We've got an integrator fitting out a berry farm, and they want a small electric four-wheeled field robot to carry trays and scout the rows. We'd build it as a bare prototype, about ten a year. They'll make their own tray rack to stand on the chassis, so it has to carry 80 kg on top. They'll also be in and out of the electronics for weeks, so leave the top open. They'll screw on their own lid later. It works outdoors in mud and wet grass.

The rows allow 1,050 mm of width. Keep it under 700 mm high and 1.3 m long. It has to turn round at the row ends within a 1.7 m circle. Top speed is 1.5 m/s, with 3.5 hours on a charge from their 48 V chargers. I want 100 mm under it when it stands empty. The ground is rutted: with one wheel 40 mm above the other three, all four must still press on the ground. Loaded, it must hold itself on a 15 degree slope with the power off, but two people must be able to push it home when it's dead. Empty mass is 150 kg at most, because it travels on a small tail lift.

It needs to see what's ahead, know where it is to a few centimetres, and stop from a button on the machine, from a hand remote, or when the radio link drops. One person should be able to swap the battery in the field in five minutes with one common spanner. I'm aiming for €15,000 a unit in parts and shop work. At ten a year I can't recover any tooling, so don't count on it. How you make it and who supplies it is up to you.

## Design

**What the rows ask of it**

1. **Loads.** I allow the full 150 kg empty, so 230 kg laden: 230 × 9.81 / 4 = 564 N a wheel. The bad case is a rut that puts everything on two diagonal wheels, 1,128 N each. Endurance is sized on a 400 W average.

2. **Turn by skidding.** Steered front wheels lose. Even with 482 mm tyres almost touching, a 490 mm wheelbase and 35° of mean lock need a circle of 2 × (490 / tan 35° + 475) = 2,350 mm. Four fixed, driven wheels turn on the spot. With the tyre corners taken as square, half the circle is √(475² + 565²) = 738 mm. The price is scrub torque.

**Keeping four wheels down**

3. **Four sprung swing arms.** On a rigid frame a 40 mm lump leaves two wheels carrying nearly everything. Rockers would share the load but not cushion it. With independent arms the chassis settles, and each wheel moves only about 10 mm.

4. **One pivot line.** Both arms of a side hang on one 30 mm shaft near mid-length. Separate pivots would need more bosses, and either shorter arms or a longer wheelbase. The arm plates are 10 mm thick and interleave at 13 mm, which leaves 3 mm gaps. The far hubs are 13 mm longer, so both tracks are 776 mm.

5. **Shaft and bushes.** Skidding on one diagonal at a friction of 0.8 puts 692 N sideways and 579 N lengthwise on a tyre. With the wheel load, and without the damper's help, that bends the shaft at the boss by 692 × 0.385 + 1,128 × 0.216 = 510 Nm upright and by up to 692 × 0.325 + 579 × 0.216 = 350 Nm level, 619 Nm together: 619,000 / 2,620 = 236 MPa. Hence hardened 420 stainless, which yields at 600 MPa or more. An arm's two bronze bushes, 94 mm apart, take (692 × 385 + 1,128 × 161) / 94 = 4.8 kN each from tipping. With the level forces I allow 6.4 kN: 6,400 / (30 × 11.9) = 18 MPa, where slow, greased bronze bears about 25. Each side is greased from one nipple, along a flute in the shaft.

6. **Springs.** Bought coil-over dampers stand beyond the axle. Their lever is about 440 mm against the wheel's 325 mm, so they carry less than the wheel does. The wheels move about 50 mm up and 17 mm down from the empty height. The far units have 35 mm longer lower eyes, so all four stand at the same point of their 90 mm stroke.

**Fitting a drive into an arm**

7. **Right-angle drive.** An in-line gearbox of about 120 mm, with 144 mm of motor, brake and encoder, would end 84 to 97 mm from the centre line, inside the battery and the switch box, which reach 118 and 115 mm. Clearing them by 10 mm would widen the robot by about 80 mm, to nearly all that the rows allow. So the motor lies along the arm, between plates 84 mm apart.

8. **Wheel torque.**
   - Need: 1,128 × 0.8 × 0.64 × 0.241 = 139 Nm on one diagonal, or 70 Nm with even loads.
   - Motor: 2.4 Nm × 50 × 0.9 = 108 Nm lasting. The controllers allow 175 Nm for short turns.
   - Gearbox: 110 Nm rated, 176 Nm peak.
   - Speed: 3,000 / 50 = 60 rpm, which is 1.51 m/s on a 482 mm tyre.

9. **Wheel load stays off the gearbox.** The hub runs in its own sealed double-row bearing, and the gearbox shaft only slides into its spline. The tyre's middle plane falls within the bearing's width at both ends. Two doweled ties join the arm plates, so the gearbox is no part of the structure.

10. **Brakes.** Each motor has a 2 Nm spring-applied brake: 100 Nm at the wheel. The slope needs 230 × 9.81 × sin 15° × 0.241 / 4 = 35 Nm. A latching lever under each arm frees it for pushing, and its switch bars the drive.

**Chassis, battery and open top**

11. **Welded steel tube.** Box rails of 25 × 40 × 2 run below and 22 × 2 round tube above. The two top rails are straight, for the rack. Half the payload in the middle of the longer half-span gives 392 × 456 / 4 = 45 Nm, or 77 MPa of the 235 at which S235 yields. An aluminium chassis would be lighter, but the mass added up so far doesn't need it, and steel is cheap to weld in tens. Aluminium goes into arms, shell and trays.

12. **Bolted end frames.** They carry the dampers' upper eyes. Weldments vary, so each goes on with 1 mm of play a side, and a shim fills it at each bolt.

13. **Battery.** 48 V × 40 Ah = 1,920 Wh, of which 3.5 h takes 1,400. It slides out over the low front plate once two M6 bolts and a stop are off, and leaves its plug behind.

14. **Electronics.** The 48 V fuses, contactor and isolator sit in a bought IP66 box. Controllers and computer stand on a rubber-mounted deck under a shell with a 184 × 690 mm opening and eight M4 nuts for the lid.

15. **Stopping.** The button's two contacts and the radio's contact hold a safety relay. It opens both torque-off channels, the contactor and the brake supply.

**Making ten a year without tooling**

- Laser-cut, folded where needed: 3 mm and 6 mm S235, 2 mm 5052. Inner bend radii equal the sheet thickness.
- Sawn and mitred: tubes. Short sleeves are welded in where bolts cross them.
- Laser-cut, then bored: 10 mm 6061 arm plates. A cast arm would need a pattern for only 40 a year.
- Turned: 42CrMo4 hubs (their splines wire-cut), 6061 bearing housings, C45 damper spacers, shaft, bushes and brass sleeves.
- Milled: arm ties and camera clamp.
- Bought: quad wheels, gear motors, dampers, battery, controllers, computer, camera and satellite antenna. The interface board is our own.

**Leads across the pivot**

- Arm leads leave close to the pivot, where the 12° swing moves them little.
- The shell's side holes open downward, so it lifts off while the drive leads stay plugged. Only the leads of its own antenna and buttons are unplugged.

**Order of assembly**

1. Weld and coat the chassis and both end frames.
2. Fit battery bed, holder, power box and base plate with common bolts through the rails.
3. Pass the shaft through. Build the arms on the bench, interleave each pair and slide it on.
4. Bolt on the dampers, then shim and bolt the end frames.
5. Fit deck, leads, shell and camera.
6. Fit wheels and battery, grease the pivots, and test every stop with the wheels raised.

**Check against the brief**

- Payload 80 kg: shaft, bushes and rails stay under their limits with a centred load. The shaft's fatigue at its flute and boss edge, and the arms, hubs and wheel bearings, have to be worked out; the welds, and driving over bumps, are to be tested. The rails have no rack holes, so the rack must clamp on.
- Width 950 mm, height 630 mm (648 at full rebound), length 1,153 mm (about 1,170 at full bump): met without bumpers.
- Turning circle: met without bumpers, 1.51 m at most, at full bump.
- Speed: 1.51 m/s on the nominal tyre; to be tested, since a laden tyre rolls smaller. Below a rolling radius of 239 mm the motors must run above 3,000 rpm, which their maker must confirm.
- Endurance: 1,920 / 400 = 4.8 h, so 3.5 h takes 73 % of the charge. A 30 Ah battery, about 5 kg lighter, would give 3.6 h only by being emptied. To be tested.
- 48 V charging: there is a 20 A socket, but the farm's chargers must suit a lithium iron phosphate battery. To be tested.
- Ground clearance: met, 123 mm empty. Laden it is about 108 mm, and 73 mm at full bump.
- 40 mm unevenness: met with a centred load. Laden, a wheel's spring rate is about 7.3 × (440 / 325)² = 13 N/mm, so 10 mm takes 130 N off an average of 564 N. Empty, the far springs push with 98 N and lose 14 × 3.4 = 48 N.
- 15° slope: the brakes hold nearly three times the load. The tyres need a friction of tan 15° = 0.27, so wet grass and mud are to be tested. Pushing by hand turns four 50:1 gearboxes; to be tested. With all four levers latched, nothing holds it on a slope: missed on the way home. The levers must lose their latches, and one hand grip must free the brakes only while held, by sheathed cables across the pivots. The grip's place, the cables' paths and the pull that frees all four brakes have to be worked out.
- Mass: adding up the pieces gives about 140 kg, which leaves 10 for bumpers, hand grip and cover. The loads above are taken at the full 150 kg; at 120 kg they would come out 13 % lower. To be weighed.
- Battery swap: one 10 mm spanner; the time is to be tested, as is one person's lift of the battery, about 21 kg. The bolts' locking patches last five removals, so 20 spares travel with the robot, enough for 50 more swaps.
- Seeing and positioning: to be tested. The camera looks only forward and has no guard. In a turn or in reverse the robot could strike someone unseen: missed. So contact bumpers at its ends and sides must open the stop circuit, and it must turn and reverse slowly enough to stop within their give. They have to fit the rows, the 1.3 m of length and the 1.7 m circle, and leave the battery's way out free. Their give, their mounts and the speeds that suit them have to be worked out. From 1.5 m/s ahead no such give is enough, so whether the camera sees people in time is to be tested too. The antenna leans 33° and the rack may shade it; if so, it must move onto the rack. It also needs correction data, whose source the buyer has to name.
- Stops: provided for all three cases on the robot, but the hand remote itself isn't in the model yet; to be tested.
- Mud and wet: drives, battery and power box are sealed. The deck's electronics are not: missed in rain while the top is open. So a loose cover is packed with each robot, to go on in rain until the lid comes: a sheet of 3 mm polycarbonate, 230 × 720 mm, sawn and drilled, with a rim of closed-cell foam and eight M4 thumb screws for the lid's nuts. The lid must be of plastic too, since the radio's aerial stands under it. Even with either on, the shell is open below, so spray is to be tested. Camera, antenna, lamp and panel buttons have no sealing grade in the parts list: sealed ones must be chosen.
- Open top and lid: met, by the opening and its eight nuts, but the far controller and inertial sensor lie under the shelf and the safety relay and most of both converters past the opening's ends: for those, shelf or shell comes off. The switchgear box lies below the deck, and its lid comes out at the far end.
- Tooling: no moulds or dies, but jigs for welding and drilling are needed, and must be paid for within the €15,000. To save a broach the splines are wire-cut, at more cost a hub.
- Cost: not costed. Quotes must be added up before parts are ordered. Laser-cut sheet, sawn tube, quad wheels and two-channel controllers serve it.
- Grippy ground: at a friction of about 1.0, a laden turn on one diagonal takes all of the peak torque, and may stall. The friction of the farm's hardest ground must be measured; if it comes near that, larger motors and gearboxes are needed.

**What the model still lacks**

The hand grip, with its cables and latchless levers, the bumpers and the hand remote are not in the model that follows. They hold up its release. The loose cover is not drawn, since the robot is shown with its top open.

design.py (build123d, millimetres) builds the pieces and their assembly, and ends with product, the parts list, where each made piece names the folder of its shop programs. Its other words: bodies: what moves as one, the first standing still; joins: how the copies of a body hold; joints: a tree, each at 0 in the pose drawn; stops: copies that meet at the end of a range; loops: pins that close a linkage; couples: gears, screws, belts and cables; rolls: how it runs on the floor; springs: their two ends; cables: drawn only; order: each copy with the way it comes from, and how far; show: about six seconds of the product at work; along: threaded on before the wire is fixed; bends: pressed aside as the other moves; carries: the load of its use; yearly: how many are made in a year; spec: the ratings, loads, sizes and flows of such a product; drives: what moves each axis; tools: tool points with their payload; unit: two parts of one bought reducer or screw; tolerances: datums, sizes and fits that matter, by piece. Part 1 of 4:

FILE: design.py
"""Four-wheeled agricultural robot: a skid-steered electric carrier on four sprung swing arms.

x runs across, y along (the camera looks to -y, the near end), z up from the floor.
"""
import math
from dataclasses import dataclass
from functools import cache

from build123d import *


sin = lambda degrees: math.sin(math.radians(degrees))
cos = lambda degrees: math.cos(math.radians(degrees))
tan = lambda degrees: math.tan(math.radians(degrees))
X, Y, Z = Vector(1, 0, 0), Vector(0, 1, 0), Vector(0, 0, 1)
SIDES = (-1, 1)  # left, right
ENDS = (-1, 1)  # near, far
CORNERS = ((-1, -1), (1, -1), (1, 1), (-1, 1))  # side, end
CORNER_NAMES = ("near left", "near right", "far right", "far left")

# ---- Stock and standard holes
STEEL_T, ALU_T, PLATE_T = 3, 2, 6
CLEAR = {3: 3.4, 4: 4.5, 5: 5.5, 6: 6.6, 8: 9, 10: 11, 16: 17}
PITCH = {3: 0.5, 4: 0.7, 5: 0.8, 6: 1, 8: 1.25, 10: 1.5, 16: 2}
CLINCH = {4: (5.4, 7.9, 2), 6: (8.7, 11, 4)}  # self-clinching nuts: hole, body, height
GROMMETS = {"Lip": (12, 5), "Shell": (16, 11), "Arm": (20, 8), "Large": (28, 22)}  # hole, bore; each is slit, and goes round its lead after the plug has passed
PANEL_HOLE = 22.3  # IEC 60947-5-1 mounting hole
EDGE, EDGE_BREAK = 0.5, 0.3  # lead-in chamfer; what a deburring brush takes off a cut edge
FORK_GAP, FORK_SHIMS = 1, {6: 16, 8: 18}  # welded forks go on with this play a side; a shim of 0.5 to 1.5, chosen to fit snugly, fills it at each bolt

# ---- Wheel: tyre 19 x 7-8 on a rim 8 x 5.5
TYRE_R, KNOB_H, TYRE_WALL, CROWN_R, CROWN_ANGLE, TREAD_PITCHES = 241, 7, 6, 90, 56, 14
HEART_AT = 0.66  # the blocks of one pitch: kind, angle across the crown, share of the pitch, lean
TREAD = [("heart", 0, HEART_AT, 0)] + [(kind, side * angle, HEART_AT + share, -side * lean) for side in SIDES
                                       for kind, angle, share, lean in (("oval", 16, -0.48, 38), ("dimpled", 36, -0.42, 12), ("bar", 45, 0.08, -30))]
BEAD_R, RIM_HALF, RIM_FLANGE_R, RIM_WELL_R, RIM_T, DISC_T = 101.5, 70, 114, 84, 2.5, 3.5
WHEEL_W = 96  # from the arm's outer face to the middle of the tyre

# ---- Swing arm: u runs from the pivot to the axle, v up, w outboard from the outer face
PIVOT_Y, PIVOT_Z, ARM_L = -16, 385, 355
ARM_ANGLE = math.degrees(math.asin((PIVOT_Z - TYRE_R) / ARM_L))
ARM_T, ARM_GAP, ARM_STAGGER = 10, 84, 13  # the far arm's plates lie inboard of the near arm's
ARM_W = ARM_GAP + 2 * ARM_T
ARM_FACE = {-1: 292, 1: 292 - ARM_STAGGER}
ARM_HEAD_R, ARM_HALF, ARM_SHOULDER = 30, 60, 115
LUG, LUG_R = (445, -40), 20
COVER_LIP, COVER_PLAY, COVER_SCREWS = 109, 0.4, (130, 235, 340)  # the lips of both covers meet, and shut the arm's upper end
COVER_THREAD = 10
MOTOR_LEAD_U, MOTOR_PLUG_U, MOTOR_PLUG = 230, 137, (36, 13, 12)
TIE_L, TIE_T, TIE_V, TIE_SCREWS, TIE_THREAD, TIE_DRILL = 80, 15, 52, 60, 17, 21  # two ties, doweled and screwed, join the plates above and below the gearbox
TIE_U = ARM_L - TIE_SCREWS / 2
DOWEL_D, DOWEL_L, DOWEL_IN = 8, 20, 11  # ISO 2338
DOWEL_SEAT_D = DOWEL_D - 0.01

# ---- Pivot
PIVOT_D, PIVOT_PLAY, STACK_PLAY = 30, 0.1, 0.1
BUSH_D, BUSH_TIGHT, BUSH_FLANGE_D, BUSH_FLANGE = 36, 0.06, 42, 2.5
BUSH_L = ARM_STAGGER - STACK_PLAY
SHIM = (BUSH_FLANGE_D, PIVOT_D, BUSH_FLANGE)  # DIN 988, chosen at assembly for 0.1 to 0.3 of end play
PIVOT_GAP, PIVOT_CORD = ARM_STAGGER - ARM_T, 3.5  # an O-ring on each flange and shim keeps grease in and soil out of the gap beside a plate
SLEEVE_D, SLEEVE_BORE = 50, 30.2
SLEEVE_X, SLEEVE_L = ARM_FACE[-1] - ARM_W + ARM_STAGGER, ARM_GAP - ARM_STAGGER - 2 * PIVOT_GAP
CAP_D, CAP_T = 48, 5
SHAFT_HALF = ARM_FACE[-1] + PIVOT_GAP
SHAFT_TAP, SHAFT_THREAD, SHAFT_DRILL = 16, 34, 42
# Grease runs from a nipple under each sleeve, round a groove in its bore and along a flute in the shaft to all four bushes
GREASE_RING, FLUTE_BALL, FLUTE_DEPTH = (34, 4), 6, 1
FLUTE = (ARM_FACE[1] - ARM_W + 3, ARM_FACE[-1] - 4)

# ---- Wheel drive, along w
GEARBOX, GEARBOX_REACH, GEARBOX_L, RATIO = 80, 121.5, 92, 50  # frame 80; from the crossing of its axes to the output face and to the motor flange
GEARBOX_SPIGOT, GEARBOX_SPIGOT_L, GEARBOX_PCD, GEARBOX_THREAD, GEARBOX_SHAFT_L = 60, 3, 70, 10, 40
GEARBOX_MID = -ARM_W / 2
GEARBOX_FACE = GEARBOX_MID + GEARBOX_REACH
MOTOR_FRAME, MOTOR_D, MOTOR_L, MOTOR_FLANGE, MOTOR_PCD, MOTOR_PILOT, MOTOR_SHAFT, MOTOR_SHAFT_L = 80, 76, 100, 8, 90, 50, 14, 25
BRAKE_D, BRAKE_L, BRAKE_PCD, BRAKE_LEAD, TAIL_D = 72, 28, 60, 29, 8
LEVER_AT, LEVER_T, LEVER_W, LEVER_L, LEVER_HUB_D, LEVER_THROW = 17, 3, 8, 90, 28, 24  # the brake's hand release, under the arm
SWITCH_OUTLET_D, SWITCH_OUTLET_L, MOTOR_OUTLET_D = 6, 3, 16  # the lead of the hand release's switch runs from the one to the other
ENCODER_D, ENCODER_L, ENCODER_EARS, ENCODER_LEAD = 40, 16, 25, -13
SPLINE_D, SPLINE_MODULE, SPLINE_TEETH, SPLINE_PLAY = 20, 1.25, 14, 0.08  # DIN 5480, greased; the play at each flank takes up the offset of gearbox and hub
SPLINE_BORE = SPLINE_D - 2 * SPLINE_MODULE
SPLINE_ROOT = SPLINE_BORE - 0.4
BEARING_BORE, BEARING_D, BEARING_B, BEARING_AT = 30, 55, 32, 88  # DAC 30550032, as in quads; it is drawn as its two rings
BEARING_TO = BEARING_AT + BEARING_B
OUTER_SEAT_D, INNER_SEAT_D = BEARING_D - 0.03, BEARING_BORE + 0.01  # both rings are pressed
CIRCLIP_GROOVE_D, CIRCLIP_GROOVE, CIRCLIP_T = 58, 2.15, 2  # DIN 472
CIRCLIP_AT = BEARING_AT - CIRCLIP_GROOVE
SEAL_BORE, SEAL_D, SEAL_B, SEAL_AT = 40, 52, 7, BEARING_TO + 4  # DIN 3760
HOUSING_D, HOUSING_L, HOUSING_BORE, HOUSING_FLANGE_D, HOUSING_FLANGE, HOUSING_PCD, HOUSING_FILLET = 82, SEAL_AT + SEAL_B, 48, 120, 10, 2 * TIE_V, 1
BELL_D, BELL_BORE, BELL_TO, REGISTER_TO = 88, GEARBOX + 0.6, GEARBOX_FACE + 5, GEARBOX_FACE + 4  # the housing's bell goes over the gearbox's nose
HOUSING_SPIGOT, HOUSING_SPIGOT_L, SPIGOT_PLAY = 86, 5, 0.04
ORING_CORD, ORING_GROOVE_D, ORING_GROOVE, ORING_AT = 2, GEARBOX + 3.2, 2.8, 5
HUB_FLANGE_D, HUB_FLANGE, HUB_FACE, HUB_PILOT, PILOT_L, PILOT_PLAY, HUB_FILLET = 136, 8, 149, 56, 6, 0.2, 4
HUB_REACH = {end: ARM_FACE[-1] - ARM_FACE[end] for end in ENDS}  # the far hubs are longer by the stagger, so that both tracks are equal
HUB_NUT, HUB_PITCH, HUB_RELIEF_D, HUB_RELIEF = (44, 10.7), 1.5, 27.7, 3  # GUK 30 x 1.5
HUB_FROM, HUB_SEAT, HUB_TO = BEARING_AT - 13, BEARING_AT + 1, HUB_FACE + PILOT_L
SPLINE_TO, HUB_BORE = GEARBOX_FACE + GEARBOX_SHAFT_L, 22
HUB_WINDOW, HUB_WINDOW_PCD = 32, 90  # a key reaches the screws of gearbox and housing through them
STUD_PCD, STUD_HOLE, STUD_L = 110, 11, 26  # quad pattern 4 x 110
ARM_SEATS = ((0, BUSH_D, EDGE), (ARM_L, HOUSING_SPIGOT, 1))  # place, diameter, lead-in; the inner plate has only the first

# ---- Dampers
EYE = {-1: (512, 508), 1: (540, 522)}  # the upper eyes: distance from the middle, height
EYE_D, EYE_W, EYE_BUSH_D, EYE_BUSH_BORE, EYE_BUSH_L, DAMPER_D, ROD_D, PISTON_D = 28, 22, 18, 13, 24, 32, 12, 26
DAMPER_SHUT, DAMPER_OPEN, PISTON_TOP, PISTON_L, DAMPER_L = 290, 380, 180, 10, 226
EYE_OUT = {-1: 0, 1: 35}  # the far dampers have long lower eyes, so that all four stand a quarter into their stroke when the robot is empty
BUMP_D, BUMP_L, BUMP_GIVE, REBOUND_L, REBOUND_SQUEEZE = 30, 30, 12, 8, 2  # rubber ends the stroke both ways, and the piston has room for its give
SPRING_WIRE, SPRING_MEAN_D, SPRING_TURNS, SPRING_SEAT, SEAT_D, SEAT_SPIGOT = 5, 50, 7, 30, 58, 4
CLOSE_TURNS, CLOSE_PITCH = 8, 5.4  # they lie shut at ride height, and keep the spring seated on the rebound
SPRING_FITTED = {-1: 231, 1: 239}  # set by the collars to carry the empty robot: 155 N near, 98 N far
SPACER_D, SPACER_BORE, EYE_SHIM = 18, 10.5, (20, 10.2, FORK_GAP)
SPACER_SPIGOT_L, SPACER_TIGHT = 8, 0.04  # each spacer is pressed into its eye bush on the bench
CHAFE_SLEEVE, CHAFE_X = (22, 17.5, 26), 154  # outside, free bore, length; one is stretched over each far spacer

# ---- Chassis
FRAME_X, TUBE_D, TUBE_WALL = 146, 22, 2
FORK_X = FRAME_X + FORK_GAP
RAIL_X, RAIL_Z = FRAME_X - TUBE_D / 2, 470
POST_Y, KNEE_Z, RAKE_ANGLE, POST_BOLTS = 440, 265, 22, (445, 400)
SILL_W, SILL_H, SILL_Z, SILL_FROM, SILL_TO, SILL_DRAIN = 25, 40, 138, -560, 492, -517
SILL_X, SILL_TOP = FRAME_X - SILL_W / 2, SILL_Z + SILL_H
RAKE_L = (KNEE_Z - SILL_TOP) / cos(RAKE_ANGLE)
CROSS_YS = (-32, 476)
CRUSH_WALL, CRUSH_PLAY, WELD_CHAMFER = 1.5, 0.1, 1.2
CRUSH_TUBES = {"Rail sleeve": (10, SILL_H), "Low sleeve": (10, SILL_W), "Post sleeve": (12, TUBE_D)}  # welded in where bolts cross a tube
CRUSH_HOLE = {name: d + CRUSH_PLAY for name, (d, _) in CRUSH_TUBES.items()}
PLUG_HEAD, PLUG_SHANK, PLUG_TIGHT = 3, 12, 0.02  # of the tubes' end plugs
PIVOT_PLATE_FOOT, PIVOT_PLATE_HEAD = 160, 90
BOSS_D, BOSS_SPIGOT, BOSS_SPIGOT_L, BOSS_BORE = 50, 42, 20, PIVOT_D
BOSS_L = ARM_FACE[1] - ARM_W - BUSH_FLANGE - STACK_PLAY - FRAME_X - PLATE_T
SET_SCREW_AT = BOSS_L - 8
BEARER_Y, BEARER_W, MOUNT_X, MOUNT_D, MOUNT_H = 370, 30, 90, 25, 30
TAB_Y, TAB_W, TAB_SCREW_Z = 400, 30, 498
BASE_T, BASE_HALF, BASE_END = 2, 200, {-1: 440, 1: 408}
BASE_CUT = {-1: (40, 120), 1: (54, 160)}  # the corners are cut to clear the arms on the rebound
WING_HOLES = [(side * 192, y) for side in SIDES for y in range(-300, 221, 40)]  # a row along each wing

# ---- End frame and far frame
FRONT_Y, CHEEK_X, CHEEK_FOOT, CHEEK_KNEE, CHEEK_LEAN, CHEEK_SLOPE, CHEEK_CUT = -570, 265, 315, 445, 27, 80, 66
CHEEK_FROM = FORK_X + STEEL_T
CHEEK_W = CHEEK_X - STEEL_T - CHEEK_FROM
SLOT, CHEEK_SLOT_AT, CHEEK_HOLES, CHEEK_HOLE_D = (51, 15), (209, 410), (82, 32), 4
LAMP_X = -191
CROSSBAR_AT = (-554, 438)
STRUT, STRUT_LEAN, STRUT_FOOT = 16, 30, 162
STRUT_L = CHEEK_W / sin(STRUT_LEAN)
LOW_Z, LOW_H, LOW_DEPTH, LOW_SLOT_X, LOW_SLOT_Z, LOW_HOLES, LOW_HOLE_D, LOW_BOLTS = 123, 55, 84, 63, 148, (86, 32), 5, (-532, -502)
LOW_RIB = 20
TOWER_X, WELD_PLAY = CHEEK_X - ARM_STAGGER, 0.3
FAR_BAR_D, FAR_BAR_AT, FAR_BAR_L = 8, (562, 529), 2 * TOWER_X
FAR_TUBE_D, FAR_TUBE_WALL, FAR_TUBE_AT, FAR_TUBE_L = 20, 3, (555, 474), 2 * (TOWER_X - STEEL_T)
FAR_TAIL, FAR_RIM, FAR_EAR_R = (556, 447), 5, 15  # the outer plates' tips, the metal round the bars, and round the bolts
VENT_D = 4  # in tubes that are welded shut
EYE_X = {end: ARM_FACE[end] - ARM_W / 2 for end in ENDS}
SPACERS = {
    "Lug spacer": (ARM_GAP - EYE_BUSH_L) / 2 - STACK_PLAY,
    "Short spacer": CHEEK_X - STEEL_T - EYE_X[-1] - EYE_BUSH_L / 2,
    "Near spacer": EYE_X[-1] - EYE_BUSH_L / 2 - CHEEK_FROM - FORK_GAP,
    "Far spacer": EYE_X[1] - EYE_BUSH_L / 2 - CHEEK_FROM - FORK_GAP,
}

# ---- Depth camera and its clamp
CAMERA, CAMERA_DROP = (90, 25, 25), 48  # its glass lies behind the crossbar's front and the cheeks
CAMERA_SCREWS, CAMERA_THREAD = 45, 3.5  # two M3 in the camera's back
CAMERA_PLATE_T, CAMERA_PLATE_R, PLATE_SCREWS, PLATE_RISE, PLATE_THREAD = 5, 6, 20, 21, 7
CAMERA_PLATE_HOLES = [(-CAMERA_SCREWS / 2, 0), (CAMERA_SCREWS / 2, 0), (PLATE_SCREWS / 2, PLATE_RISE), (-PLATE_SCREWS / 2, PLATE_RISE)]
CLAMP_W, CLAMP_H, CLAMP_DEPTH, CLAMP_SLIT, CLAMP_BEVEL, CLAMP_SCREWS, CLAMP_SEAT = 34, 46, 16, 1, 2, (18, 32), 11.5
BRACKET_FOOT = CAMERA[1] / 2 + 1.5 - CAMERA_DROP

# ---- Shell
TAB_X = FRAME_X - TUBE_D - STEEL_T
SHELL_HALF = TAB_X - FORK_GAP
SHELL_SLOT = 11  # each lead's hole opens to the flank's lower edge, so that the shell lifts off the plugged harness
SHELL_TOP, SHELL_FLAT, SHELL_END, PANEL_ANGLE, SHELL_LIP_Z, SHELL_FOOT = 630, 362, 530, 33, 496, 462
SHELL_SEAM = 0.6  # root gap of the corner seams, which are TIG-welded shut and dressed; they are drawn open
SHELL_EAVE = SHELL_TOP - (SHELL_END - SHELL_FLAT) * tan(PANEL_ANGLE)
OPENING = (184, 690)
LID_NUTS = [(side * 104, y) for side in SIDES for y in (-320, 0, 320)] + [(0, end * 352) for end in ENDS]  # for a lid, which this prototype lacks
LIP_HOLE_D, LIP_HOLE_X, LIP_HOLE_Z = 10, 20, 507  # two spare holes in the far lip
HEAD_BAR_H, HEAD_BAR_Z, HEAD_SCREW_X = 24, 508, 60  # a strip that guards the near lip
PANEL_ROW, BUTTON_X, DOME_D, DOME_H = 119, 85, 96, 40

# ---- Battery: its bed lies on the rails, so that it slides out over the low plate once the stop is off, and leaves its plug behind
BATTERY, BATTERY_FRONT = (236, 365, 170), -410
BATTERY_STEPS = ((25, 23), (35, 63))  # its near face steps back twice: how far from the front, above what height
CASE_SCREW_X, CASE_SCREW_Z, CASE_SCREW_D = 104, 84, 9  # two on its ledge, two in its upper face
BATTERY_Z, BATTERY_BACK = SILL_TOP + ALU_T, BATTERY_FRONT + BATTERY[1]
BATTERY_AT = Vector(0, BATTERY_FRONT + BATTERY[1] / 2, BATTERY_Z)
BATTERY_GRIP, BATTERY_PLUG_Z, NOSE_D, NOSE_L = (110, 16, 16), 228, 36, 28
BATTERY_PAD, PAD_SQUEEZE, FELT_PAD, FELT_SQUEEZE = (160, 16, 10), 3, (120, 20, 5), 0.8  # foam behind it, felt over it
BED_HALF, BED_BACK, BED_WALL = FRAME_X - 2, BATTERY_BACK + BATTERY_PAD[2] - PAD_SQUEEZE + ALU_T, (226, 78)
BED_FRONT = BATTERY_FRONT + BATTERY_STEPS[0][0] + 1  # the ledge stands over it, so that fingers reach the grip
STOP_W, STOP_H, STOP_FOOT, STOP_SCREW = 240, 50, 27, (108, 16)
STOP_LUG, STOP_Z = (2 * (FRAME_X - SILL_W - STOP_SCREW[0]), STOP_FOOT), SILL_Z + 3 + PLATE_T  # the stop stands on two tapped lugs at the rails
HOLD_FROM, HOLD_TO = -372, -130  # one sheet over the battery's top holds it down
HOLD_BOLTS, HOLD_WINDOW = (-290, -170), (180, 90)
HOLD_Y, HOLD_Z = (HOLD_FROM + HOLD_TO) / 2, BATTERY_Z + BATTERY[2] + FELT_PAD[2] - FELT_SQUEEZE

# ---- Power box: a sealed enclosure; isolator, charging socket and the two small fuses are worked from outside, at the far end
BOX, BOX_Y, BOX_WALL, BOX_FLOOR, BOX_POST, BOX_EAR, BOX_LID = (230, 300, 85), 250, 4, 3, 22, 20, 25
BOX_FROM, BOX_TO, BOX_Z = BOX_Y - BOX[1] / 2, BOX_Y + BOX[1] / 2, SILL_TOP + ALU_T
BOX_SCREWS = [(side * 100, BOX_Y + end * (BOX[1] + BOX_EAR) / 2) for side, end in CORNERS]
LID_SCREWS = [(side * (BOX[0] / 2 - 10), end * (BOX[1] / 2 - 10)) for side, end in CORNERS]
LID_SEAL, LID_GROOVE, BOX_INSERT = (2, 2.4), (2.9, 2), 9
PANEL, PANEL_POST, PANEL_SCREWS = (216, 250), 8, [(side * 100, end * 115) for side, end in CORNERS]
PANEL_Z = BOX_Z + BOX_FLOOR + PANEL_POST + ALU_T
GLAND_D, GLAND_PITCH, GLAND_LOW, GLAND_HIGH, GLAND_L = 16, 36, PANEL_Z + 16, PANEL_Z + 56, 25
GLANDS = {name: (k * GLAND_PITCH, z) for name, k, z in (
    ("far plus", -2, GLAND_LOW), ("near plus", -1, GLAND_LOW), ("supply", 0, GLAND_LOW), ("near minus", 1, GLAND_LOW), ("far minus", 2, GLAND_LOW),
    ("plus", -2, GLAND_HIGH), ("safety", 0, GLAND_HIGH), ("minus", 2, GLAND_HIGH))}
VENT = (GLAND_PITCH, GLAND_HIGH)
TRAY_BOLTS = (130, 370)
BASE_BOLT_YS = (*HOLD_BOLTS, *TRAY_BOLTS, BED_FRONT - 16)
FLANGE_NUT = (14.2, 1.1, 6, 7.3)  # DIN 6927 M6: flange, its rim, hexagon's top, height; the flange spans the wide holes of holder and tray
BASE_BOLTS = [(side * SILL_X, y) for y in BASE_BOLT_YS for side in SIDES]

# ---- Deck, shelf and board
DECK_HALF, DECK_END, DECK_LIP, DECK_GROMMETS = 112, 408, 22, ((0, -195), (0, 100), (62, -195))
MOUNT_Z = RAIL_Z - TUBE_D / 2
DECK_Z = MOUNT_Z + MOUNT_H + ALU_T
MOUNTS = [(side * MOUNT_X, end * BEARER_Y) for end in ENDS for side in SIDES]
SHELF_W, SHELF_FROM, SHELF_TO, SHELF_R = 150, -105, 284, 20
PILLAR_L, PILLAR_ACROSS, PILLAR_STUD, PILLAR_THREAD = 70, 7, 6, 10  # six hexagon spacers carry the shelf
SHELF_Z = DECK_Z + PILLAR_L + ALU_T
SHELF_SCREWS = [(side * 64, y) for y in (-22, 84, 268) for side in SIDES]
BOARD, BOARD_R, BOARD_T, BOARD_Y, BOARD_SCREWS, STANDOFF_D, STANDOFF_L = (140, 120), 3, 1.6, 182, (128, 108), 4.2, 8
MODULE, MODULE_X, MODULE_Y, MODULE_SCREWS, MODULE_STANDOFF = (68, 80), 37, 30, (30, 36), 16  # receiver and radio are bare boards, side by side
MODULE_Z = SHELF_Z - ALU_T + MODULE_STANDOFF
HEADER_PITCH, HEADER_WAYS, HEADER_Y, TERMINALS, TERMINAL_Y, TERMINAL_WAYS = 2.54, 18, -35, (48, 9), 34, 9
SHIELD, SHIELD_AT, AERIAL_AT, AERIAL_L = (26, 18, 3.5), (-4, 6), (24, 16), 40
CAPACITORS_AT, PROCESSOR_AT, CHIP_ROWS, CHIP_PITCH = ((-26, 10), (-26, 20)), (22, -4), ((-6, -10), (-2, 22)), 10
BOARD_Z = SHELF_Z - ALU_T + STANDOFF_L
BOARD_HOLES = [(i * BOARD_SCREWS[0] / 2, j * BOARD_SCREWS[1] / 2) for i in SIDES for j in ENDS]
BOARD_PLUGS = {
    "supply": (-22, 51), "stop relay": (22, 51), "CAN in": (30, -52), "CAN out": (10, -52),
    "near left": (-62, -8), "far left": (-62, 14), "lamp": (-62, -30),
    "near right": (62, -8), "far right": (62, 14), "contactor": (62, -30),
}
BOARD_PLUG_H = 7


def at(point, z=Z, x=None):
    """The place with its origin at point and its z and x axes as given."""
    x = x or (X if abs(Vector(z).X) < 0.9 else Y)
    return Plane(point, x, z).location


# ---- Bought electrical units, each screwed down by its foot or held in a wall by its neck
FOOT_T, PLUG_L = 3, 8


@dataclass
class Unit:
    bought: str
    grams: int
    finish: str
    size: tuple  # of the case
    screws: list
    plugs: dict  # name: root, direction, width
    on: str
    places: list


four = lambda x, y: [(i * x, j * y) for i in SIDES for j in ENDS]
two = lambda x, y: [(-x, -y), (x, y)]
on_top = lambda h, width, **where: {name: ((x, y, h), Z, width) for name, (x, y) in where.items()}
in_bulkhead = lambda x: [at((x, BOX_TO - BOX_WALL, GLAND_LOW + 14), -Y)]
UNITS = {
    "Motor controller": Unit("brushless motor controller, 2 channels, 48 V 40 A each, CAN, two-channel safe torque off, separate logic supply", 550, "#30343a paint", (150, 90, 32), four(60, 51), {
        "motor+": ((75, 20, 18), X, 14), "motor-": ((-75, 20, 18), -X, 14), "encoder+": ((75, -22, 18), X, 10), "encoder-": ((-75, -22, 18), -X, 10),
        "plus": ((4, 45, 18), Y, 10), "minus": ((-4, 45, 18), Y, 10), "CAN+": ((40, 45, 18), Y, 8), "CAN-": ((-40, 45, 18), Y, 8), "torque off": ((24, 45, 18), Y, 9),
    }, "Deck", [at((0, -285, DECK_Z)), at((0, 190, DECK_Z), Z, -X)]),
    "Computer": Unit("fanless vision computer 12 V 30 W with CAN", 1000, "black paint", (150, 116, 52), four(81, 46), {
        "camera": ((-75, -26, 30), -X, 9), "receiver": ((-75, 0, 30), -X, 9), "supply": ((-75, 26, 18), -X, 9),
        "CAN": ((75, -26, 30), X, 9), "radio": ((75, 0, 30), X, 9), "IMU": ((75, 26, 18), X, 9),
    }, "Deck", [at((0, -112, DECK_Z))]),
    "Safety relay": Unit("safety relay 12 V, 2 channels, 4 safety contacts 6 A, monitored start, feedback loop", 180, "yellow plastic", (90, 36, 45), two(51, 0), {
        "stop": ((-30, -18, 16), -Y, 10), "start": ((30, -18, 16), -Y, 10),
        **on_top(45, 10, supply=(-36, -8), far=(-22, 8), remote=(-6, 8), near=(8, 8), rail=(22, 8), safe=(22, -8), coil=(8, -8), switchgear=(36, 8)),
    }, "Deck", [at((0, -376, DECK_Z))]),
    "Inertial sensor": Unit("inertial measurement unit, 9 axes, USB 5 V", 40, "black plastic", (40, 40, 16), two(0, 26), {"USB": ((20, 0, 9), X, 8)}, "Deck", [at((0, 30, DECK_Z))]),
    "Converter 12 V": Unit("DC-DC converter 48 V to 12 V 15 A", 280, "aluminium", (56, 70, 28), two(0, 41),
                           on_top(28, 10, feed=(-14, 20), through=(16, 10), out=(0, -22)), "Deck", [at((-40, 354, DECK_Z))]),
    "Converter 5 V": Unit("DC-DC converter 48 V to 5 V 3 A", 130, "aluminium", (46, 70, 22), two(0, 41),
                          on_top(22, 9, feed=(-8, 10), receiver=(-10, -22), radio=(10, -22)), "Deck", [at((40, 354, DECK_Z))]),
    "Satellite receiver": Unit("RTK satellite receiver board 5 V, USB, conformally coated", 24, "#1d2630 plastic", (*MODULE, BOARD_T), [],
                               on_top(BOARD_T, 8, antenna=(12, -22), USB=(-18, -22), supply=(0, TERMINAL_Y)), "Standoffs", [at((-MODULE_X, MODULE_Y, MODULE_Z))]),
    "Radio": Unit("radio modem board 5 V with remote-stop and lost-link contact, USB, conformally coated", 34, "#1b2a26 plastic", (*MODULE, BOARD_T), [],
                  on_top(BOARD_T, 8, stop=(-12, -22), USB=(18, -22), supply=(0, TERMINAL_Y)), "Standoffs", [at((MODULE_X, MODULE_Y, MODULE_Z))]),
    "Fuse block": Unit("covered fuse block 12 V with blade fuses 7.5 A, 5 A and 3 A", 45, "black plastic", (70, 24, 14), two(41, 0),
                       on_top(14, 8, feed=(-29, 6), board=(-18, 6), computer=(-29, -6), relay=(-18, -6)), "Shelf", [at((0, 98, SHELF_Z))]),
    "Battery plug": Unit("floating blind-mate battery connector, 2 poles 58 V 120 A, touch-proof, sealed when mated", 120, "black plastic", (60, 36, 24), two(36, 0),
                         on_top(24, 13, plus=(-18, 0), minus=(18, 0)), "Battery bed", [at((0, BED_BACK, BATTERY_PLUG_Z), Y)]),
    "Main fuse": Unit("fuse holder with bolt-down fuse 80 A 58 V", 110, "black plastic", (34, 86, 24), two(0, 49),
                      {**on_top(24, 14, line=(0, -30)), "load": ((-10, 43, 16), Y, 10)}, "Mounting plate", [at((-72, 250, PANEL_Z))]),
    "Contactor": Unit("sealed contactor 48 V 150 A with mirror contact, coil 12 V 3 W", 380, "#d9d6cc plastic", (54, 54, 48), two(0, 33),
                      {**on_top(48, 14, line=(-13, 0), load=(13, 0)), "coil": ((-16, -27, 34), -Y, 8), "mirror": ((16, -27, 34), -Y, 8)}, "Mounting plate", [at((-10, 262, PANEL_Z))]),
    "Busbar": Unit("covered busbar 48 V 150 A, 6 ways", 120, "black plastic", (64, 30, 24), two(0, 21), {
        "left": ((-GLAND_PITCH / 2, -15, 16), -Y, 13), "right": ((GLAND_PITCH / 2, -15, 16), -Y, 13), **on_top(24, 13, main=(18, 0), chopper=(0, 0), control=(-18, 0)),
    }, "Mounting plate", [at((side * 1.5 * GLAND_PITCH, 155, PANEL_Z)) for side in SIDES]),
    "Terminal block": Unit("terminal block, 10 ways, 58 V 15 A", 40, "grey plastic", (34, 44, 24), two(11, 28), {
        "supply": ((0, -22, 16), -Y, 10), **on_top(24, 10, safety=(0, -14)), **on_top(24, 7, coil=(-11, 15), mirror=(0, 15), relay=(11, 15), plus=(-11, 3), minus=(11, 3)),
    }, "Mounting plate", [at((0, 162, PANEL_Z))]),
    "Brake chopper": Unit("brake chopper with its resistor and fuse, clamps at 60 V, takes 15 A for 3 s", 260, "aluminium", (72, 44, 36), two(0, 28),
                          on_top(36, 9, plus=(-24, 0), minus=(-8, 0)), "Mounting plate", [at((68, 222, PANEL_Z))]),
    "Precharge relay": Unit("relay with force-guided contacts 60 V 2 A, coil 12 V 0.5 W with diode", 45, "black plastic", (26, 40, 30), two(0, 26),
                            on_top(30, 7, line=(-6, 12), load=(6, 12), coil=(0, -12)), "Mounting plate", [at((48, 296, PANEL_Z))]),
    "Precharge resistor": Unit("wirewound resistor 100 ohm 50 W in an aluminium case", 35, "gold", (16, 50, 16), two(0, 31), on_top(16, 6, a=(0, -14), b=(0, 14)), "Mounting plate", [at((90, 298, PANEL_Z))]),
    "Isolator": Unit("battery isolator switch 48 V 100 A with key and panel seal, IP67", 160, "red plastic", (48, 44, 30), [], on_top(30, 14, line=(-12, -14), load=(12, -14)), "Power box", in_bulkhead(-62)),
    "Control fuse": Unit("panel fuse holder with screw cap and panel seal, IP67, fuse 10x38, 6 A 58 V", 25, "black plastic", (28, 28, 30), [], on_top(30, 8, line=(-7, 6), load=(7, 6)), "Power box", in_bulkhead(-14)),
    "Charge fuse": Unit("panel fuse holder with screw cap and panel seal, IP67, fuse 10x38, 25 A 58 V", 25, "black plastic", (28, 28, 30), [], on_top(30, 8, line=(-7, -6), load=(7, -6)), "Power box", in_bulkhead(27)),
    "Charging socket": Unit("charging socket 58 V 20 A with cap and panel seal, IP67", 60, "black plastic", (32, 32, 20), [], on_top(20, 8, plus=(-7, -6), minus=(7, 6)), "Power box", in_bulkhead(70)),
}
NECK_D, NECK_L, KEY_L = 22, 20, 36
MODULES = {"Satellite receiver": "Receiver", "Radio": "Radio"}  # and the word for their shields and terminals
MODULE_HOLES = [(side * MODULE_X + x, MODULE_Y + y) for side in SIDES for x, y in four(*MODULE_SCREWS)]


def unit_screws(on):
    """The places, on the sheet's face, of the screws that hold units to it."""
    return [place * Pos(*xy) for unit in UNITS.values() if unit.on == on for place in unit.places for xy in unit.screws]


def plug(name, key, copy=0):
    """The mouth of a unit's plug, and the way that its lead leaves."""
    root, way, _ = UNITS[name].plugs[key]
    place = UNITS[name].places[copy] * at(Vector(root) + way * PLUG_L, way)
    return place.position, place.z_axis.direction


SHELL_GROMMETS = [(plug("Motor controller", key, copy)[0].Y, plug("Motor controller", key, copy)[0].Z) for copy, key in ((0, "motor+"), (0, "encoder+"), (1, "motor+"))] + [(270, 596)]


# ---- Places on the arms
def arm_axes(end, lift=0):
    angle = ARM_ANGLE - lift
    return Vector(0, end * cos(angle), -sin(angle)), Vector(0, end * sin(angle), cos(angle))


def arm_point(corner, u, v=0, w=-ARM_W / 2, lift=0):
    side, end = corner
    along, up = arm_axes(end, lift)
    return Vector(side * (ARM_FACE[end] + w), PIVOT_Y, PIVOT_Z) + along * u + up * v


def on_arm(corner):
    """x along the arm and y up, in the middle between its plates."""
    along, up = arm_axes(corner[1])
    return at(arm_point(corner, 0), along.cross(up), along)


def on_axle(corner, w=0):
    """z outboard along the axle, x along the arm."""
    return at(arm_point(corner, ARM_L, 0, w), X * corner[0], arm_axes(corner[1])[0])


def on_hub(corner, w):
    """The same, for what the hub's flange carries."""
    return on_axle(corner, w + HUB_REACH[corner[1]])


def on_motor(corner, back=0):
    """z from the gearbox's motor flange toward the pivot, x up."""
    along, up = arm_axes(corner[1])
    return at(arm_point(corner, ARM_L - GEARBOX_L - back), -along, up)


def upper_eye(corner):
    side, end = corner
    return Vector(side * EYE_X[end], end * EYE[end][0], EYE[end][1])


def damper_line(corner, lift=0):
    return upper_eye(corner) - arm_point(corner, *LUG, lift=lift)


def on_damper(corner, up=0):
    """z up the damper from its lower eye, x along the eye's bolt."""
    way = damper_line(corner).normalized()
    return at(arm_point(corner, *LUG) + way * up, way, X)


def on_spring(corner, up=0):
    return on_damper(corner, EYE_OUT[corner[1]] + SPRING_SEAT + up)


def lift_at(corner, length):
    """How far the arm has swung up when its damper has that length."""
    y, z = EYE[corner[1]]
    eye, lug = math.hypot(y - corner[1] * PIVOT_Y, z - PIVOT_Z), math.hypot(*LUG)
    between = lambda d: math.degrees(math.acos((eye ** 2 + lug ** 2 - d ** 2) / (2 * eye * lug)))
    return between(damper_line(corner).length) - between(length)


def on_panel(x, out=0):
    """z out of the near panel, on the row of dome and buttons."""
    normal = Vector(0, -sin(PANEL_ANGLE), cos(PANEL_ANGLE))
    return at(Vector(x, -SHELL_FLAT - PANEL_ROW * cos(PANEL_ANGLE), SHELL_TOP - PANEL_ROW * sin(PANEL_ANGLE)) + normal * out, normal)


def in_box_wall(x, z):
    """z out of the power box's near wall."""
    return at((x, BOX_FROM, z), -Y)


def ring_of(pcd, count=4, start=45):
    return [(pcd / 2 * cos(start + k * 360 / count), pcd / 2 * sin(start + k * 360 / count)) for k in range(count)]


# ---- Sketches and features that many pieces share
BOTTOM = (Align.CENTER, Align.CENTER, Align.MIN)


def outline(points, radius=0, plane=Plane.XY):
    with BuildSketch() as sketch:
        turn = sum(a[0] * b[1] - b[0] * a[1] for a, b in zip(points, [*points[1:], points[0]]))
        Polygon(*(points if turn > 0 else points[::-1]), align=None)
        if radius:
            fillet(sketch.vertices(), radius)
    return plane * sketch.sketch


def profile(points):
    """Half the section of a round piece: radius, height."""
    return outline(points, plane=Plane.XZ)


def ring_profile(d, bore, length, edge=EDGE):
    r, b = d / 2, bore / 2
    return profile([(b + edge, 0), (r - edge, 0), (r, edge), (r, length - edge), (r - edge, length), (b + edge, length), (b, length - edge), (b, edge)])


def folded(points, t, plane):
    """The section of a sheet that lies to the left of a line of points, with bends of inner radius t."""
    line = [Vector(*p) for p in points]
    ways = [(b - a).normalized() for a, b in zip(line, line[1:])]
    lefts = [Z.cross(way) for way in ways]
    mitres = [lefts[0], *((a + b) / (1 + a.dot(b)) for a, b in zip(lefts, lefts[1:])), lefts[-1]]
    other = [p + mitre * t for p, mitre in zip(line, mitres)]
    with BuildSketch() as sketch:
        Polygon(*line, *other[::-1], align=None)
        for k in range(1, len(line) - 1):
            outer, inner = (line[k], other[k]) if ways[k - 1].cross(ways[k]).Z > 0 else (other[k], line[k])
            fillet(sketch.vertices().sort_by_distance(outer)[0], 2 * t)
            fillet(sketch.vertices().sort_by_distance(inner)[0], t)
    return plane * sketch.sketch


def wrapped(circles):
    """The outline that wraps circles (x, y, radius), listed anticlockwise."""
    def tangent(a, b):
        angle = math.degrees(math.atan2(b[1] - a[1], b[0] - a[0]) - math.acos((a[2] - b[2]) / math.dist(a[:2], b[:2])))
        return [(c[0] + c[2] * cos(angle), c[1] + c[2] * sin(angle)) for c in (a, b)]

    runs = [tangent(a, b) for a, b in zip(circles, circles[1:] + circles[:1])]
    with BuildSketch() as sketch:
        with BuildLine():
            for before, run, circle in zip(runs[-1:] + runs, runs, circles):
                RadiusArc(before[1], run[0], -circle[2])
                Line(*run)
        make_face()
    return sketch.sketch


def pierce(places, d, depth):
    """Holes that reach depth to both sides of each place."""
    with Locations(*places):
        Cylinder(d / 2, 2 * depth, mode=Mode.SUBTRACT)


def brushed(blank, t):
    """A sheet piece that is too large to tumble, with its cut edges broken. Small holes and those of clinch nuts stay sharp."""
    with BuildPart() as piece:
        add(blank)
        rims = [face for face in piece.faces().filter_by(GeomType.PLANE) if 2 * face.area < t * sum(edge.length for edge in face.edges())]
        rounds = [edge for edge in piece.edges().filter_by(GeomType.CIRCLE) if edge.radius > 3.1 and abs(2 * edge.radius - CLINCH[6][0]) > 0.01]
        chamfer([edge for face in rims for edge in face.edges() if edge.length > 1.1 * t] + rounds, EDGE_BREAK)
    return piece.part


def tapped(places, size, thread, drill):
    """Blind tapped holes, down -z of each place."""
    with Locations(*places):
        Hole(size / 2, thread)
        Hole((size - PITCH[size]) / 2, drill)


def tube_section(d=TUBE_D, wall=TUBE_WALL):
    with BuildSketch() as sketch:
        Circle(d / 2)
        Circle(d / 2 - wall, mode=Mode.SUBTRACT)
    return sketch.sketch


def box_section(w, h):
    with BuildSketch() as sketch:
        RectangleRounded(w, h, 1.5 * TUBE_WALL)
        RectangleRounded(w - 2 * TUBE_WALL, h - 2 * TUBE_WALL, 0.5 * TUBE_WALL, mode=Mode.SUBTRACT)
    return sketch.sketch


def sawn(section, length, start=0, end=0):
    """A length of tube along z, with mitres that rise toward +x."""
    extrude(Pos(0, 0, -50) * section, length + 100)
    split(bisect_by=Plane((0, 0, 0), z_dir=(-sin(start), 0, cos(start))), keep=Keep.TOP)
    split(bisect_by=Plane((0, 0, length), z_dir=(-sin(end), 0, cos(end))), keep=Keep.BOTTOM)


def spline_outline(root, tip, play=0):
    """The corners of the wheel spline's teeth between two diameters. The involute flanks are drawn straight"""
    middle = (SPLINE_D - SPLINE_MODULE) / 2
    half = lambda r: math.pi * middle / SPLINE_TEETH / 2 - (r - middle) * tan(30) + play
    tooth = [(d / 2, way * half(d / 2)) for d, way in ((root, -1), (tip, -1), (tip, 1), (root, 1))]
    return [(x * cos(a) - y * sin(a), x * sin(a) + y * cos(a)) for a in (k * 360 / SPLINE_TEETH for k in range(SPLINE_TEETH)) for x, y in tooth]


def slab(length, width, height, radius):
    with BuildSketch() as sketch:
        RectangleRounded(length, width, radius)
    extrude(sketch.sketch, height)


# ---- Chassis: a weldment of steel tube and plate
TUBES = {  # section, length, mitres
    "Top rail": (None, 2 * POST_Y, -45, 45),
    "Post": (None, RAIL_Z - KNEE_Z, -45, -RAKE_ANGLE / 2),
    "Rake": (None, RAKE_L, RAKE_ANGLE / 2, RAKE_ANGLE),
    "Crossbar": (None, 2 * (CHEEK_X - STEEL_T), 0, 0),
    "Bottom rail": ((SILL_W, SILL_H), SILL_TO - SILL_FROM, 0, 0),
    "Cross member": ((SILL_W, SILL_H), 2 * (FRAME_X - SILL_W), 0, 0),
    "Strut": ((STRUT, STRUT), STRUT_L, STRUT_LEAN - 90, STRUT_LEAN - 90),
}
TUBE_HOLES = {  # place along the tube, direction, diameter
    "Post": [(RAIL_Z - z, Y, CRUSH_HOLE["Post sleeve"]) for z in POST_BOLTS],
    "Bottom rail": [(SILL_DRAIN - SILL_FROM, Y, CLEAR[6]), *[(y - SILL_FROM, Y, CRUSH_HOLE["Rail sleeve"]) for y in BASE_BOLT_YS],
                    *[(y - SILL_FROM, X, CRUSH_HOLE["Low sleeve"]) for y in LOW_BOLTS]],
    "Cross member": [(FRAME_X - SILL_W, X, VENT_D)],
}


def tube(name):
    box, length, start, end = TUBES[name]
    with BuildPart() as piece:
        sawn(box_section(*box) if box else tube_section(), length, start, end)
        for z, way, d in TUBE_HOLES.get(name, []):
            pierce([at((0, 0, z), way)], d, SILL_H)
            if box and d in CRUSH_HOLE.values():  # the sleeve's weld lies in a chamfer, and is dressed flush
                with Locations(*[at(Z * z + face * box[way == Y] / 2, face) for face in (way, -way)]):
                    CounterSinkHole(d / 2, d / 2 + WELD_CHAMFER, TUBE_WALL, 90)
    return piece.part


def make_top_rail():
    return tube("Top rail")


def make_post():
    return tube("Post")


def make_rake():
    return tube("Rake")


def make_bottom_rail():
    return tube("Bottom rail")


def make_cross_member():
    return tube("Cross member")


def crush_tube(name):
    d, length = CRUSH_TUBES[name]
    with BuildPart() as piece:
        extrude(tube_section(d, CRUSH_WALL), length)
    return piece.part


def make_rail_sleeve():
    return crush_tube("Rail sleeve")


def make_low_sleeve():
    return crush_tube("Low sleeve")


def make_post_sleeve():
    return crush_tube("Post sleeve")


def pivot_plate_blank():
    foot, head = SILL_Z + 8 - PIVOT_Z, RAIL_Z + 6 - PIVOT_Z
    with BuildPart() as piece:
        extrude(outline([(-PIVOT_PLATE_FOOT / 2, foot), (PIVOT_PLATE_FOOT / 2, foot), (PIVOT_PLATE_HEAD / 2, head), (-PIVOT_PLATE_HEAD / 2, head)], 6), PLATE_T)
        extrude(outline([(-50, foot + 45), (50, foot + 45), (32, -50), (-32, -50)], 12), PLATE_T, mode=Mode.SUBTRACT)
        Hole(BOSS_SPIGOT / 2 + 0.15)
    return piece.part


def make_pivot_plate():
    return brushed(pivot_plate_blank(), PLATE_T)


def make_pivot_boss():
    r, s, b = BOSS_D / 2, BOSS_SPIGOT / 2, BOSS_BORE / 2
    with BuildPart() as piece:
        revolve(profile([(b + 1, -BOSS_SPIGOT_L), (s - 1, -BOSS_SPIGOT_L), (s, 1 - BOSS_SPIGOT_L), (s, 0), (r, 0), (r, BOSS_L - 1), (r - 1, BOSS_L),
                         (b + 1, BOSS_L), (b, BOSS_L - 1), (b, 1 - BOSS_SPIGOT_L)]), Axis.Z)
        with Locations(at((r, 0, SET_SCREW_AT), X)):
            Hole(4, r)
    return piece.part


def make_bearer():
    with BuildPart() as piece:
        with BuildSketch():
            RectangleRounded(2 * FRAME_X, BEARER_W, 3)
        extrude(amount=PLATE_T)
        pierce([(side * MOUNT_X, 0) for side in SIDES], 6, PLATE_T)
    return piece.part


def make_shell_tab():
    with BuildPart() as piece:
        extrude(outline([(-TAB_W / 2, SHELL_FOOT - TAB_SCREW_Z), (TAB_W / 2, SHELL_FOOT - TAB_SCREW_Z), (TAB_W / 2, 12), (-TAB_W / 2, 12)], 5), STEEL_T)
        Hole(4)
    return piece.part


def make_stop_lug():
    with BuildPart() as piece:
        slab(*STOP_LUG, PLATE_T, 2)
        Hole(3)
    return piece.part


def base_plate_blank():
    near, far = ([(BASE_HALF - BASE_CUT[end][0], end * BASE_END[end]), (BASE_HALF, end * (BASE_END[end] - BASE_CUT[end][1]))] for end in ENDS)
    half = near + far[::-1]
    with BuildPart() as piece:
        extrude(outline(half + [(-x, y) for x, y in half[::-1]], 8), BASE_T)
        pierce(BASE_BOLTS, CLEAR[6] + 0.4, BASE_T)
        pierce(WING_HOLES, CLEAR[6], BASE_T)
    return piece.part


def make_base_plate():
    return brushed(base_plate_blank(), BASE_T)


# ---- End frame: cheeks, side plates, crossbar, struts and low plate, welded
CHEEK_LINE = [(0, CHEEK_FOOT - CHEEK_KNEE), (0, 0), (CHEEK_SLOPE * sin(CHEEK_LEAN), CHEEK_SLOPE * cos(CHEEK_LEAN))]
EYE_AT = (-EYE[-1][0] - FRONT_Y, EYE[-1][1] - CHEEK_KNEE)
EYE_EAR = [CHEEK_LINE[1], ((EYE_AT[1] + 15) * tan(CHEEK_LEAN), EYE_AT[1] + 15), (EYE_AT[0] + 17, EYE_AT[1] + 15)]


def make_right_cheek():
    foot = CHEEK_FOOT - CHEEK_KNEE
    with BuildPart() as piece:
        extrude(folded(CHEEK_LINE[::-1], STEEL_T, Plane.YZ), CHEEK_W, dir=X)
        extrude(outline([(0, foot), (CHEEK_CUT, foot), (0, foot + CHEEK_CUT)], plane=Plane.XZ), STEEL_T, both=True, mode=Mode.SUBTRACT)
        with BuildSketch(Plane.XZ):
            with Locations((CHEEK_SLOT_AT[0] - CHEEK_FROM, CHEEK_SLOT_AT[1] - CHEEK_KNEE)):
                RectangleRounded(*SLOT, 3)
                with GridLocations(*CHEEK_HOLES, 2, 2):
                    Circle(CHEEK_HOLE_D / 2)
        extrude(amount=STEEL_T, both=True, mode=Mode.SUBTRACT)
    return piece.part


def make_left_cheek():
    with BuildPart() as piece:
        mirror(make_right_cheek(), Plane.YZ)
    return piece.part


def make_outer_cheek_plate():
    foot = CHEEK_FOOT - CHEEK_KNEE
    with BuildPart() as piece:
        extrude(outline([(0, foot), *EYE_EAR, (EYE_AT[0] + 17, EYE_AT[1] - 16), (44, 0), (32, foot)], 2), STEEL_T)
        pierce([EYE_AT], SPACER_BORE, STEEL_T)
    return piece.part


def make_inner_cheek_plate():
    foot, post = CHEEK_FOOT + CHEEK_CUT - CHEEK_KNEE, -POST_Y - FRONT_Y
    with BuildPart() as piece:
        extrude(outline([(0, foot), *EYE_EAR, (post + 16, RAIL_Z - CHEEK_KNEE), (post + 16, foot)], 2), STEEL_T)
        pierce([EYE_AT], SPACER_BORE, STEEL_T)
        pierce([(CROSSBAR_AT[0] - FRONT_Y, CROSSBAR_AT[1] - CHEEK_KNEE)], TUBE_D + WELD_PLAY, STEEL_T)
        pierce([(post, z - CHEEK_KNEE) for z in POST_BOLTS], CLEAR[8], STEEL_T)
    return piece.part


def make_crossbar():
    return tube("Crossbar")


def make_strut():
    return tube("Strut")


def make_low_plate():
    with BuildPart() as piece:
        extrude(folded([(-CHEEK_FROM, LOW_DEPTH), (-CHEEK_FROM, 0), (CHEEK_FROM, 0), (CHEEK_FROM, LOW_DEPTH)], STEEL_T, Plane.XY), LOW_H, dir=Z)
        fillet(piece.edges().filter_by(Axis.X).group_by(Axis.Y)[-1], 6)
        with BuildSketch(Plane.XZ):
            with Locations(*[(side * LOW_SLOT_X, LOW_SLOT_Z - LOW_Z) for side in SIDES]):
                RectangleRounded(*SLOT, 3)
                with GridLocations(*LOW_HOLES, 2, 2):
                    Circle(LOW_HOLE_D / 2)
        extrude(amount=STEEL_T, both=True, mode=Mode.SUBTRACT)
        pierce([at((0, y - FRONT_Y, SILL_Z + SILL_H / 2 - LOW_Z), X) for y in LOW_BOLTS], 8, CHEEK_X)
    return piece.part


def make_low_rib():  # stiffens the low plate against knocks
    half = FORK_X - 2 * STEEL_T
    with BuildPart() as piece:
        extrude(outline([(-half, 0), (half, 0), (half - LOW_RIB / 2, LOW_RIB), (LOW_RIB / 2 - half, LOW_RIB)], 2), STEEL_T)
    return piece.part


# ---- Far frame: four flat plates on a rod and a tube, welded. The plates' origin is the damper's eye
from_eye = lambda y, z: (y - EYE[1][0], z - EYE[1][1])
FAR_HEAD = [(*from_eye(*FAR_TUBE_AT), FAR_TUBE_D / 2 + FAR_RIM), (*from_eye(*FAR_BAR_AT), FAR_BAR_D / 2 + FAR_RIM), (0, 0, FAR_EAR_R)]

def far_plate(foot):
    extrude(wrapped(FAR_HEAD + foot), STEEL_T, dir=Z)
    pierce([(0, 0)], SPACER_BORE, STEEL_T)
    pierce([from_eye(*FAR_BAR_AT)], FAR_BAR_D + WELD_PLAY, STEEL_T)


def make_inner_far_plate():
    bolts = [from_eye(POST_Y, z) for z in POST_BOLTS]
    with BuildPart() as piece:
        far_plate([(*xy, FAR_EAR_R) for xy in bolts])
        pierce([from_eye(*FAR_TUBE_AT)], FAR_TUBE_D + WELD_PLAY, STEEL_T)
        pierce(bolts, CLEAR[8], STEEL_T)
    return piece.part


def make_outer_far_plate():
    with BuildPart() as piece:
        far_plate([(*from_eye(*FAR_TAIL), FAR_RIM)])
    return piece.part


def make_far_bar():
    with BuildPart() as piece:
        Cylinder(FAR_BAR_D / 2, FAR_BAR_L, align=BOTTOM)
    return piece.part


def make_far_tube():
    with BuildPart() as piece:
        extrude(tube_section(FAR_TUBE_D, FAR_TUBE_WALL), FAR_TUBE_L)
        pierce([at((FAR_TUBE_D / 2, 0, FAR_TUBE_L / 2), X)], VENT_D, FAR_TUBE_D / 2)
    return piece.part


# ---- Shell, deck and boxes: folded aluminium
def shell_blank():
    """One blank: the top, both flanks and both panels. Its origin is the middle of the top."""
    eave, lip, foot = SHELL_EAVE - SHELL_TOP, SHELL_LIP_Z - SHELL_TOP, SHELL_FOOT - SHELL_TOP
    fold, relief = SHELL_FLAT - 2 * ALU_T, 4 * ALU_T  # where the flanks' bends end, and the notch beside them
    shoulder = -relief * tan(PANEL_ANGLE)
    with BuildPart() as piece:
        ridge = [(SHELL_END, lip), (SHELL_END, eave), (SHELL_FLAT, 0), (-SHELL_FLAT, 0), (-SHELL_END, eave), (-SHELL_END, lip)]
        extrude(folded(ridge, ALU_T, Plane.YZ), SHELL_HALF - ALU_T - SHELL_SEAM, both=True)
        with Locations(*[(side * SHELL_HALF, 0, 0) for side in SIDES]):
            Box(12, 2 * SHELL_FLAT, 20, mode=Mode.SUBTRACT)
        with Locations(*[Pos(side * SHELL_HALF, end * SHELL_FLAT) * Rot(-end * PANEL_ANGLE, 0, 0) for side, end in CORNERS]):
            Box(12, 10, 12, mode=Mode.SUBTRACT)
        extrude(folded([(SHELL_HALF, shoulder), (SHELL_HALF, 0), (-SHELL_HALF, 0), (-SHELL_HALF, shoulder)], ALU_T, Plane.XZ), fold, both=True)
        flank = [(SHELL_FLAT + relief, shoulder), (SHELL_END, eave), (SHELL_END, lip), (POST_Y, foot)]
        for side in SIDES:
            extrude(outline(flank + [(-y, z) for y, z in flank[::-1]], plane=Plane.YZ.offset(side * SHELL_HALF)), ALU_T, dir=-X * side)
        with BuildSketch():
            RectangleRounded(*OPENING, 4)
        extrude(amount=-ALU_T, mode=Mode.SUBTRACT)
        down = Pos(0, 0, -SHELL_TOP)
        pierce(LID_NUTS, CLINCH[4][0], ALU_T)
        pierce([down * on_panel(x) for x in (-BUTTON_X, 0, BUTTON_X)], PANEL_HOLE, ALU_T)
        pierce([down * at((side * HEAD_SCREW_X, -SHELL_END, HEAD_BAR_Z), Y) for side in SIDES], CLINCH[6][0], ALU_T)
        pierce([down * at((side * LIP_HOLE_X, SHELL_END, LIP_HOLE_Z), Y) for side in SIDES], LIP_HOLE_D, ALU_T)
        pierce([down * at((0, end * TAB_Y, TAB_SCREW_Z), X) for end in ENDS], CLINCH[6][0], SHELL_HALF)
        with BuildSketch(Plane.YZ):
            with Locations(*[(y, z - SHELL_TOP) for y, z in SHELL_GROMMETS]):
                Circle(GROMMETS["Shell"][0] / 2)
                Rectangle(SHELL_SLOT, -foot, align=(Align.CENTER, Align.MAX))
        extrude(amount=SHELL_HALF, both=True, mode=Mode.SUBTRACT)
    return piece.part


def make_shell():
    """The holes of the lid's nuts are broken on top, where no nut is clinched."""
    with BuildPart() as piece:
        add(brushed(shell_blank(), ALU_T))
        chamfer([edge for edge in piece.edges().filter_by(Plane.XY).group_by(Axis.Z)[-1] if edge.is_closed], EDGE_BREAK)
    return piece.part


def make_head_bar():
    with BuildPart() as piece:
        slab(2 * SHELL_HALF, HEAD_BAR_H, STEEL_T, 2)
        pierce(two(HEAD_SCREW_X, 0), CLEAR[6] + 0.4, STEEL_T)
    return piece.part


def deck_blank():
    with BuildPart() as piece:
        extrude(folded([(DECK_HALF, -DECK_LIP), (DECK_HALF, 0), (-DECK_HALF, 0), (-DECK_HALF, -DECK_LIP)], ALU_T, Plane.XZ), DECK_END, both=True)
        pierce([Pos(0, 0, -DECK_Z) * p for p in unit_screws("Deck")] + [Pos(*xy) for xy in SHELF_SCREWS], CLINCH[4][0], ALU_T)
        pierce(MOUNTS, CLEAR[6] + 0.4, ALU_T)
        pierce(DECK_GROMMETS, GROMMETS["Large"][0], ALU_T)
    return piece.part


def make_deck():
    return brushed(deck_blank(), ALU_T)


def hat(near, far, height, foot):
    """The line of a hat section that stands on 0 with its outer faces at near and far."""
    return [(far + foot, ALU_T), (far, ALU_T), (far, height), (near, height), (near, ALU_T), (near - foot, ALU_T)]


def shelf_blank():
    with BuildPart() as piece:
        extrude(outline([(-SHELF_W / 2, SHELF_FROM), (SHELF_W / 2, SHELF_FROM), (SHELF_W / 2, SHELF_TO), (-SHELF_W / 2, SHELF_TO)], SHELF_R), ALU_T)
        pierce(SHELF_SCREWS, 5, ALU_T)
        pierce([Pos(0, 0, -SHELF_Z) * p for p in unit_screws("Shelf")], CLINCH[4][0], ALU_T)
        pierce([(x, y + BOARD_Y) for x, y in BOARD_HOLES] + MODULE_HOLES, STANDOFF_D, ALU_T)
    return piece.part


def make_shelf():
    return brushed(shelf_blank(), ALU_T)


def make_interface_board():
    with BuildPart() as piece:
        with BuildSketch():
            RectangleRounded(*BOARD, BOARD_R)
        extrude(amount=BOARD_T)
        pierce(BOARD_HOLES, 3.2, BOARD_T)
    return piece.part


def power_tray_blank():
    """It carries the power box across the rails."""
    with BuildPart() as piece:
        slab(2 * BED_HALF, BOX[1] + 2 * BOX_EAR, ALU_T, 4)
        with BuildSketch():
            RectangleRounded(BOX[0] - 70, BOX[1] - 90, 10)
        extrude(amount=ALU_T, mode=Mode.SUBTRACT)
        pierce([(x, y - BOX_Y) for x, y in BOX_SCREWS], CLINCH[4][0], ALU_T)
        pierce([(side * SILL_X, y - BOX_Y) for side in SIDES for y in TRAY_BOLTS], CLEAR[6] + 0.4, ALU_T)
    return piece.part


def make_power_tray():
    return brushed(power_tray_blank(), ALU_T)


def make_mounting_plate():
    with BuildPart() as piece:
        slab(*PANEL, ALU_T, 4)
        pierce([Pos(0, -BOX_Y, -PANEL_Z) * p for p in unit_screws("Mounting plate")], CLINCH[4][0], ALU_T)
        pierce(PANEL_SCREWS, 5, ALU_T)
    return piece.part


def battery_bed_blank():
    """A floor and a back wall. Its origin is the middle of the far edge, on the rails."""
    home, front = Pos(0, -BED_BACK, -SILL_TOP), BED_FRONT - BED_BACK
    with BuildPart() as piece:
        extrude(folded([(front, 0), (0, 0), (0, BED_WALL[1])], ALU_T, Plane.YZ), BED_WALL[0] / 2, both=True)
        fillet(piece.edges().filter_by(Axis.Y).group_by(Axis.Z)[-1], 6)
        extrude(outline([(-BED_HALF, front), (BED_HALF, front), (BED_HALF, -12), (-BED_HALF, -12)], 4), ALU_T)
        pierce([home * p for p in unit_screws("Battery bed")], CLINCH[4][0], ALU_T)
        pierce([home * UNITS["Battery plug"].places[0]], NOSE_D + 6, ALU_T)
        pierce([(side * SILL_X, y - BED_BACK) for side in SIDES for y in HOLD_BOLTS], 8, ALU_T)
    return piece.part


def make_battery_bed():
    return brushed(battery_bed_blank(), ALU_T)
